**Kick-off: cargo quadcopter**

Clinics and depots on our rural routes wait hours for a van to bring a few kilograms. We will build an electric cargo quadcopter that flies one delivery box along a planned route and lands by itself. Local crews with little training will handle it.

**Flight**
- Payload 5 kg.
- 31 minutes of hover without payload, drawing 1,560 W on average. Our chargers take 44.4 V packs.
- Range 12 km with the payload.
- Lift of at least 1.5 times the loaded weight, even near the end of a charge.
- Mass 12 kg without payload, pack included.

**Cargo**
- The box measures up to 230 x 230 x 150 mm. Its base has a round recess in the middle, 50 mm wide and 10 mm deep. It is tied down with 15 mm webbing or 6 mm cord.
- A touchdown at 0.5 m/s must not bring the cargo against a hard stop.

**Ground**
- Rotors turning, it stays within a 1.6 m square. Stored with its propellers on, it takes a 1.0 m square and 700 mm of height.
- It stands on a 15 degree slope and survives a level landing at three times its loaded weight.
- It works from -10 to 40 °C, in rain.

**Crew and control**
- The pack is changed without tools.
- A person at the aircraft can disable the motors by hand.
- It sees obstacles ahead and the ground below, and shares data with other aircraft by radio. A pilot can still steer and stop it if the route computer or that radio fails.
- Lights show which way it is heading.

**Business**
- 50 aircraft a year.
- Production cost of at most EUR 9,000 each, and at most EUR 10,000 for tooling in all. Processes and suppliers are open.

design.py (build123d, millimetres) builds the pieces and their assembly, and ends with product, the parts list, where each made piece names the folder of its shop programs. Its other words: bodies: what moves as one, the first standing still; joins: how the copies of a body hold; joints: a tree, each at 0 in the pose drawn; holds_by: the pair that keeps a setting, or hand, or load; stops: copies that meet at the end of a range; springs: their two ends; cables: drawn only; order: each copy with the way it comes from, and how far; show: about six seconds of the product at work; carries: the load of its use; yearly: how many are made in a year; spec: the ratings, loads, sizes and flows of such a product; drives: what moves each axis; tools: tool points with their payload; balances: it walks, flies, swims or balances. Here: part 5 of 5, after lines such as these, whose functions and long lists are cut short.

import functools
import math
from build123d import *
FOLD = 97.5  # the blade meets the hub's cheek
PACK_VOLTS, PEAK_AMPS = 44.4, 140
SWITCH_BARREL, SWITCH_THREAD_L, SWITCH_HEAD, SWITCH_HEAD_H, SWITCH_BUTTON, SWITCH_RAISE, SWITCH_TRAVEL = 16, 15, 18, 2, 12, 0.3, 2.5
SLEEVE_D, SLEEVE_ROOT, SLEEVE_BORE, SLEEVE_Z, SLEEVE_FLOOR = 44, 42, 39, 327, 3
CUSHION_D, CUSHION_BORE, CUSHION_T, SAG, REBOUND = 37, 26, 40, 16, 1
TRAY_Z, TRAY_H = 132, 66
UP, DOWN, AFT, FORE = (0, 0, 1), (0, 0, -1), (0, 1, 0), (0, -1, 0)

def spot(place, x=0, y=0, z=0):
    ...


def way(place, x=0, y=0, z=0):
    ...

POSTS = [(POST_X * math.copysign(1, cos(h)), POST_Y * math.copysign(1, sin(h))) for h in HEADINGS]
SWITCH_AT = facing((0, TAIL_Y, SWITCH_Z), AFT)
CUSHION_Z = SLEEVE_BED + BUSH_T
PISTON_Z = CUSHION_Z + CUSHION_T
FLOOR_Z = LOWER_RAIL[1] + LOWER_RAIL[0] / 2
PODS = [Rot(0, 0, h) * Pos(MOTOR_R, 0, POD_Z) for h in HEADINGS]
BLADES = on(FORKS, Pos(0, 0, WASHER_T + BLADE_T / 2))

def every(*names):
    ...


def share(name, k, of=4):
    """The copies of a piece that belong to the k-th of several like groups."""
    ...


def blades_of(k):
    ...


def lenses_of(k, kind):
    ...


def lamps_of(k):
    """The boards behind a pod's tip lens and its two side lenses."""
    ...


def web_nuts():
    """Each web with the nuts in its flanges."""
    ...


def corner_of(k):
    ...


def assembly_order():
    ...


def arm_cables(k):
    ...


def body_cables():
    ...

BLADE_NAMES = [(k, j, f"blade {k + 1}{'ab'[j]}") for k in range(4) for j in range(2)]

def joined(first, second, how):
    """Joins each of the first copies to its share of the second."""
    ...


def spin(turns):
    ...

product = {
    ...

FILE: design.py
    # All screws in metal threads take thread locker; only those that hold rotor and blades on are listed as glued
    "joins": [
        *joined(every("Post nut") + every("Cover nut")[:6] + share("Standoff", 0) + every("Switch standoff"), "Lower plate", "press"),
        *joined(every("Cover nut")[6:] + share("Standoff", 1) + share("Standoff", 2), "Upper plate", "press"),
        *joined(share("Standoff", 3), "Avionics deck", "press"), *joined("Grommet", "Upper plate", "snap"), *joined("Lead grommet", "Lower plate", "snap"), *joined("Lead clip", "Lower plate", "glue"),
        *[[nut, web, "press"] for web, nuts in web_nuts().items() for nut in nuts],
        *joined("Isolator pad", "Avionics deck", "glue"), *joined("Isolator pad", "Flight controller", "glue"), *joined("Canopy seal", "Upper plate", "glue"),
        *joined("Board terminal", "Power board", "solder"), *joined("Vent membrane", "Canopy", "glue"), *joined("Tap fuse", "Upper plate", "glue"), *joined("Hatch pad", "Hatch", "glue"),
        *joined("Lap tape", "Nose", "glue"), *joined("Antenna pad", "Antenna puck", "glue"), *joined("Radio antenna", every("Left cheek", "Tail"), "glue"), *joined("Control receiver", "Belly", "glue"),
        *joined("Leg spacer", "Leg bulkhead", "glue"), *joined("Leg tie nut", "Leg tie", "press"), *joined("Post plug", "Post tube", "glue"), *joined("Upper strut", "Leg socket", "glue"), *joined("Rebound ring", "Post collar", "glue"),
        *joined("Shaft screw", "Motor shaft", "glue"), *joined("Pivot screw", "Hub", "glue"), *joined("Blade bush", [blade for k in range(4) for blade in blades_of(k)], "press"),
        *joined(every("Bearing outer ring")[::2], "Motor base", "glue"), *joined("Stator", "Motor base", "glue"), *joined("Magnet ring", "Flux ring", "glue"),
        *joined("Flux ring", "Bell", "glue"), *joined("Balance ring", "Bell", "glue"), *joined("Motor shaft", "Bell", "glue"),
        *[join for k in range(4) for join in joined(lenses_of(k, "tip"), share("Pod shell", k), "glue") + joined(lenses_of(k, "side"), share("Pod base", k), "glue")],
        *[join for k in range(4) for join in joined(lamps_of(k), lenses_of(k, "tip") + lenses_of(k, "side"), "glue")],
        *joined(every("Red bar lens", "Green bar lens"), "Nose", "glue"), *joined(every("Range sensor", "Landing camera"), "Belly", "glue"),
        *joined("Captive insert", "Hatch", "press"), *joined("Hatch insert", "Battery cradle", "press"), *joined("Floor insert", "Tray floor", "press"),
        *joined("Upper strut", "Leg clamp", "clamp"), *joined("Lower strut", "Leg clamp", "clamp"), *joined("Skid cap", "Skid tube", "press"),
        *joined("Lashing eyelet", [corner_of(k) for k in range(4)], "glue"), *joined("Piston ring", "Damper piston", "press"), *joined("Guide bush", "Damper sleeve", "press"),
        *joined("Post tube", [corner_of(k) for k in range(4)], "glue"),  # bonded with the tray hung in place, so that the four posts set in line with their guides
    ],
    "joints": [
        *[{"name": f"rotor {k + 1}", "type": "hinge", "on": "frame", "moves": f"rotor {k + 1}", "at": spot(PODS[k]), "axis": UP} for k in range(4)],
        *[{"name": name, "type": "hinge", "on": f"rotor {k + 1}", "moves": name, "at": spot(BLADES[2 * k + j]), "axis": UP, "range": [-FOLD, FOLD],
           "holds_by": [share("Blade washer", k)[2 * j + 1], blades_of(k)[j]]} for k, j, name in BLADE_NAMES],
        {"name": "tray", "type": "slide", "on": "frame", "moves": "tray", "at": (*POSTS[0], SLEEVE_Z), "axis": UP, "range": [-SAG, REBOUND], "holds_by": "load"},
        {"name": "safety button", "type": "slide", "on": "frame", "moves": "safety button", "at": spot(SWITCH_AT, z=SWITCH_HEAD_H), "axis": way(SWITCH_AT, z=-1), "range": [0, SWITCH_TRAVEL]},
    ],
    "stops": [
        *[{"joint": name, "at": end, "between": [blades_of(k)[j], f"Hub-{k + 1}"]} for k, j, name in BLADE_NAMES for end in (-FOLD, FOLD)],
        {"joint": "tray", "at": -SAG, "between": ["Piston ring-1", "Bump stop-1"]},
        {"joint": "tray", "at": REBOUND, "between": ["Rebound ring-1", "Damper sleeve-1"]},
    ],
    "springs": [{"copy": f"Damper cushion-{k + 1}", "from": ["frame", (*post, CUSHION_Z)], "to": ["tray", (*post, PISTON_Z)]} for k, post in enumerate(POSTS)],
    # 120 rpm/V gives 0.08 N m/A: 2.1 N m at 26 A, 3.7 N m at 46 A. A rotor hovers at 2,650 rpm and 1.2 N m empty, and at 3,100 rpm and 1.6 N m, 76% of its rating, with 5 kg.
    # The controllers end at 4,050 rpm, 2.8 N m and 35 A, which a spent pack of 36 V still gives: a rotor then lifts 79 N, and four lift 1.7 times the loaded aircraft.
    "drives": [{"joint": f"rotor {k + 1}", "by": [f"Stator-{k + 1}", f"Magnet ring-{k + 1}"], "rated": 2.1, "peak": 3.7, "speed": 24300} for k in range(4)],
    "tools": [{"on": "Tray floor-1", "at": (0, 0, TRAY_Z + FLOOR_Z + 11), "payload_kg": 5}],
    "carries": [{"on": ["Tray floor-1"], "newtons": 49}],
    # Pack, 44.4 V, 888 Wh, with its own on-off button: 35 A in hover empty (31 minutes), 56 A with 5 kg (just under 20 minutes), each with a tenth in reserve, and 140 A at peak:
    # anti-spark socket, then the power switch with its 150 A fuse and current sensor, then the power board:
    # 8 AWG with ring lugs to the switch's M5 studs, and a bus bar a pole from there to two terminals on the board.
    # Motor rail, 44.4 V, 35 A an arm: an XT60 plug and two 12 AWG wires to each 80 A speed controller; three phase wires with bullet plugs on to its stator. No encoders.
    # Each speed controller takes its command from the flight controller, and reports speed, current and temperature, on the white lead.
    # The safety switch under the tail only enables the motors; they are started and stopped by radio. It, or the flight controller by its lead, opens the power switch:
    # the rotors coast down and the avionics stay on. What a braking rotor gives back returns to the pack through the switch's diode. Its clamp holds the rail to 83 V;
    # all on that rail, the tap fuse too, bears 100 V or more, and a surge stopper on the converter board passes 57.5 V at most to the converters.
    # Tap ahead of the switch, 44.4 V, 2 A, through the tap fuse to the converter board, where each converter has its own fuse and each voltage its own latching plug.
    # 12 V, 2.5 A: computer with its fan, mesh radio. Lights, 12 V, 0.5 A: four pods and the nose, each on a resettable fuse. Two 5 V rails, 2 A each: flight controller.
    # The flight controller feeds and reads the satellite antenna with its compass, the range sensor, and the control receiver, which steers and stops without computer or mesh radio.
    # The computer feeds and reads the stereo camera and the landing camera, and talks to the mesh radio; a coaxial lead runs from that to each antenna.
    # Leads that are not drawn as a red and black pair are sheathed, with two cores or more. The plugs at their ends, and the ties that bundle them, are left out
    "cables": [*[c for k in range(4) for c in arm_cables(k)], *body_cables()],
    "order": assembly_order(),
    "show": [
        {"move": {name: (1 - 2 * j) * 70 for _, j, name in BLADE_NAMES}, "seconds": 0.8},
        {"move": {**{name: 0 for _, _, name in BLADE_NAMES}, "tray": -4}, "seconds": 0.8},
        {"light": True, "seconds": 0.4},
        {"move": spin(1), "seconds": 1},
        {"move": {**spin(7), "tray": -8}, "seconds": 3, "steady": True},
    ],
    "spec": {"grams": 12000, "volts": PACK_VOLTS, "watts": 1560, "run_hours": 0.52},
}
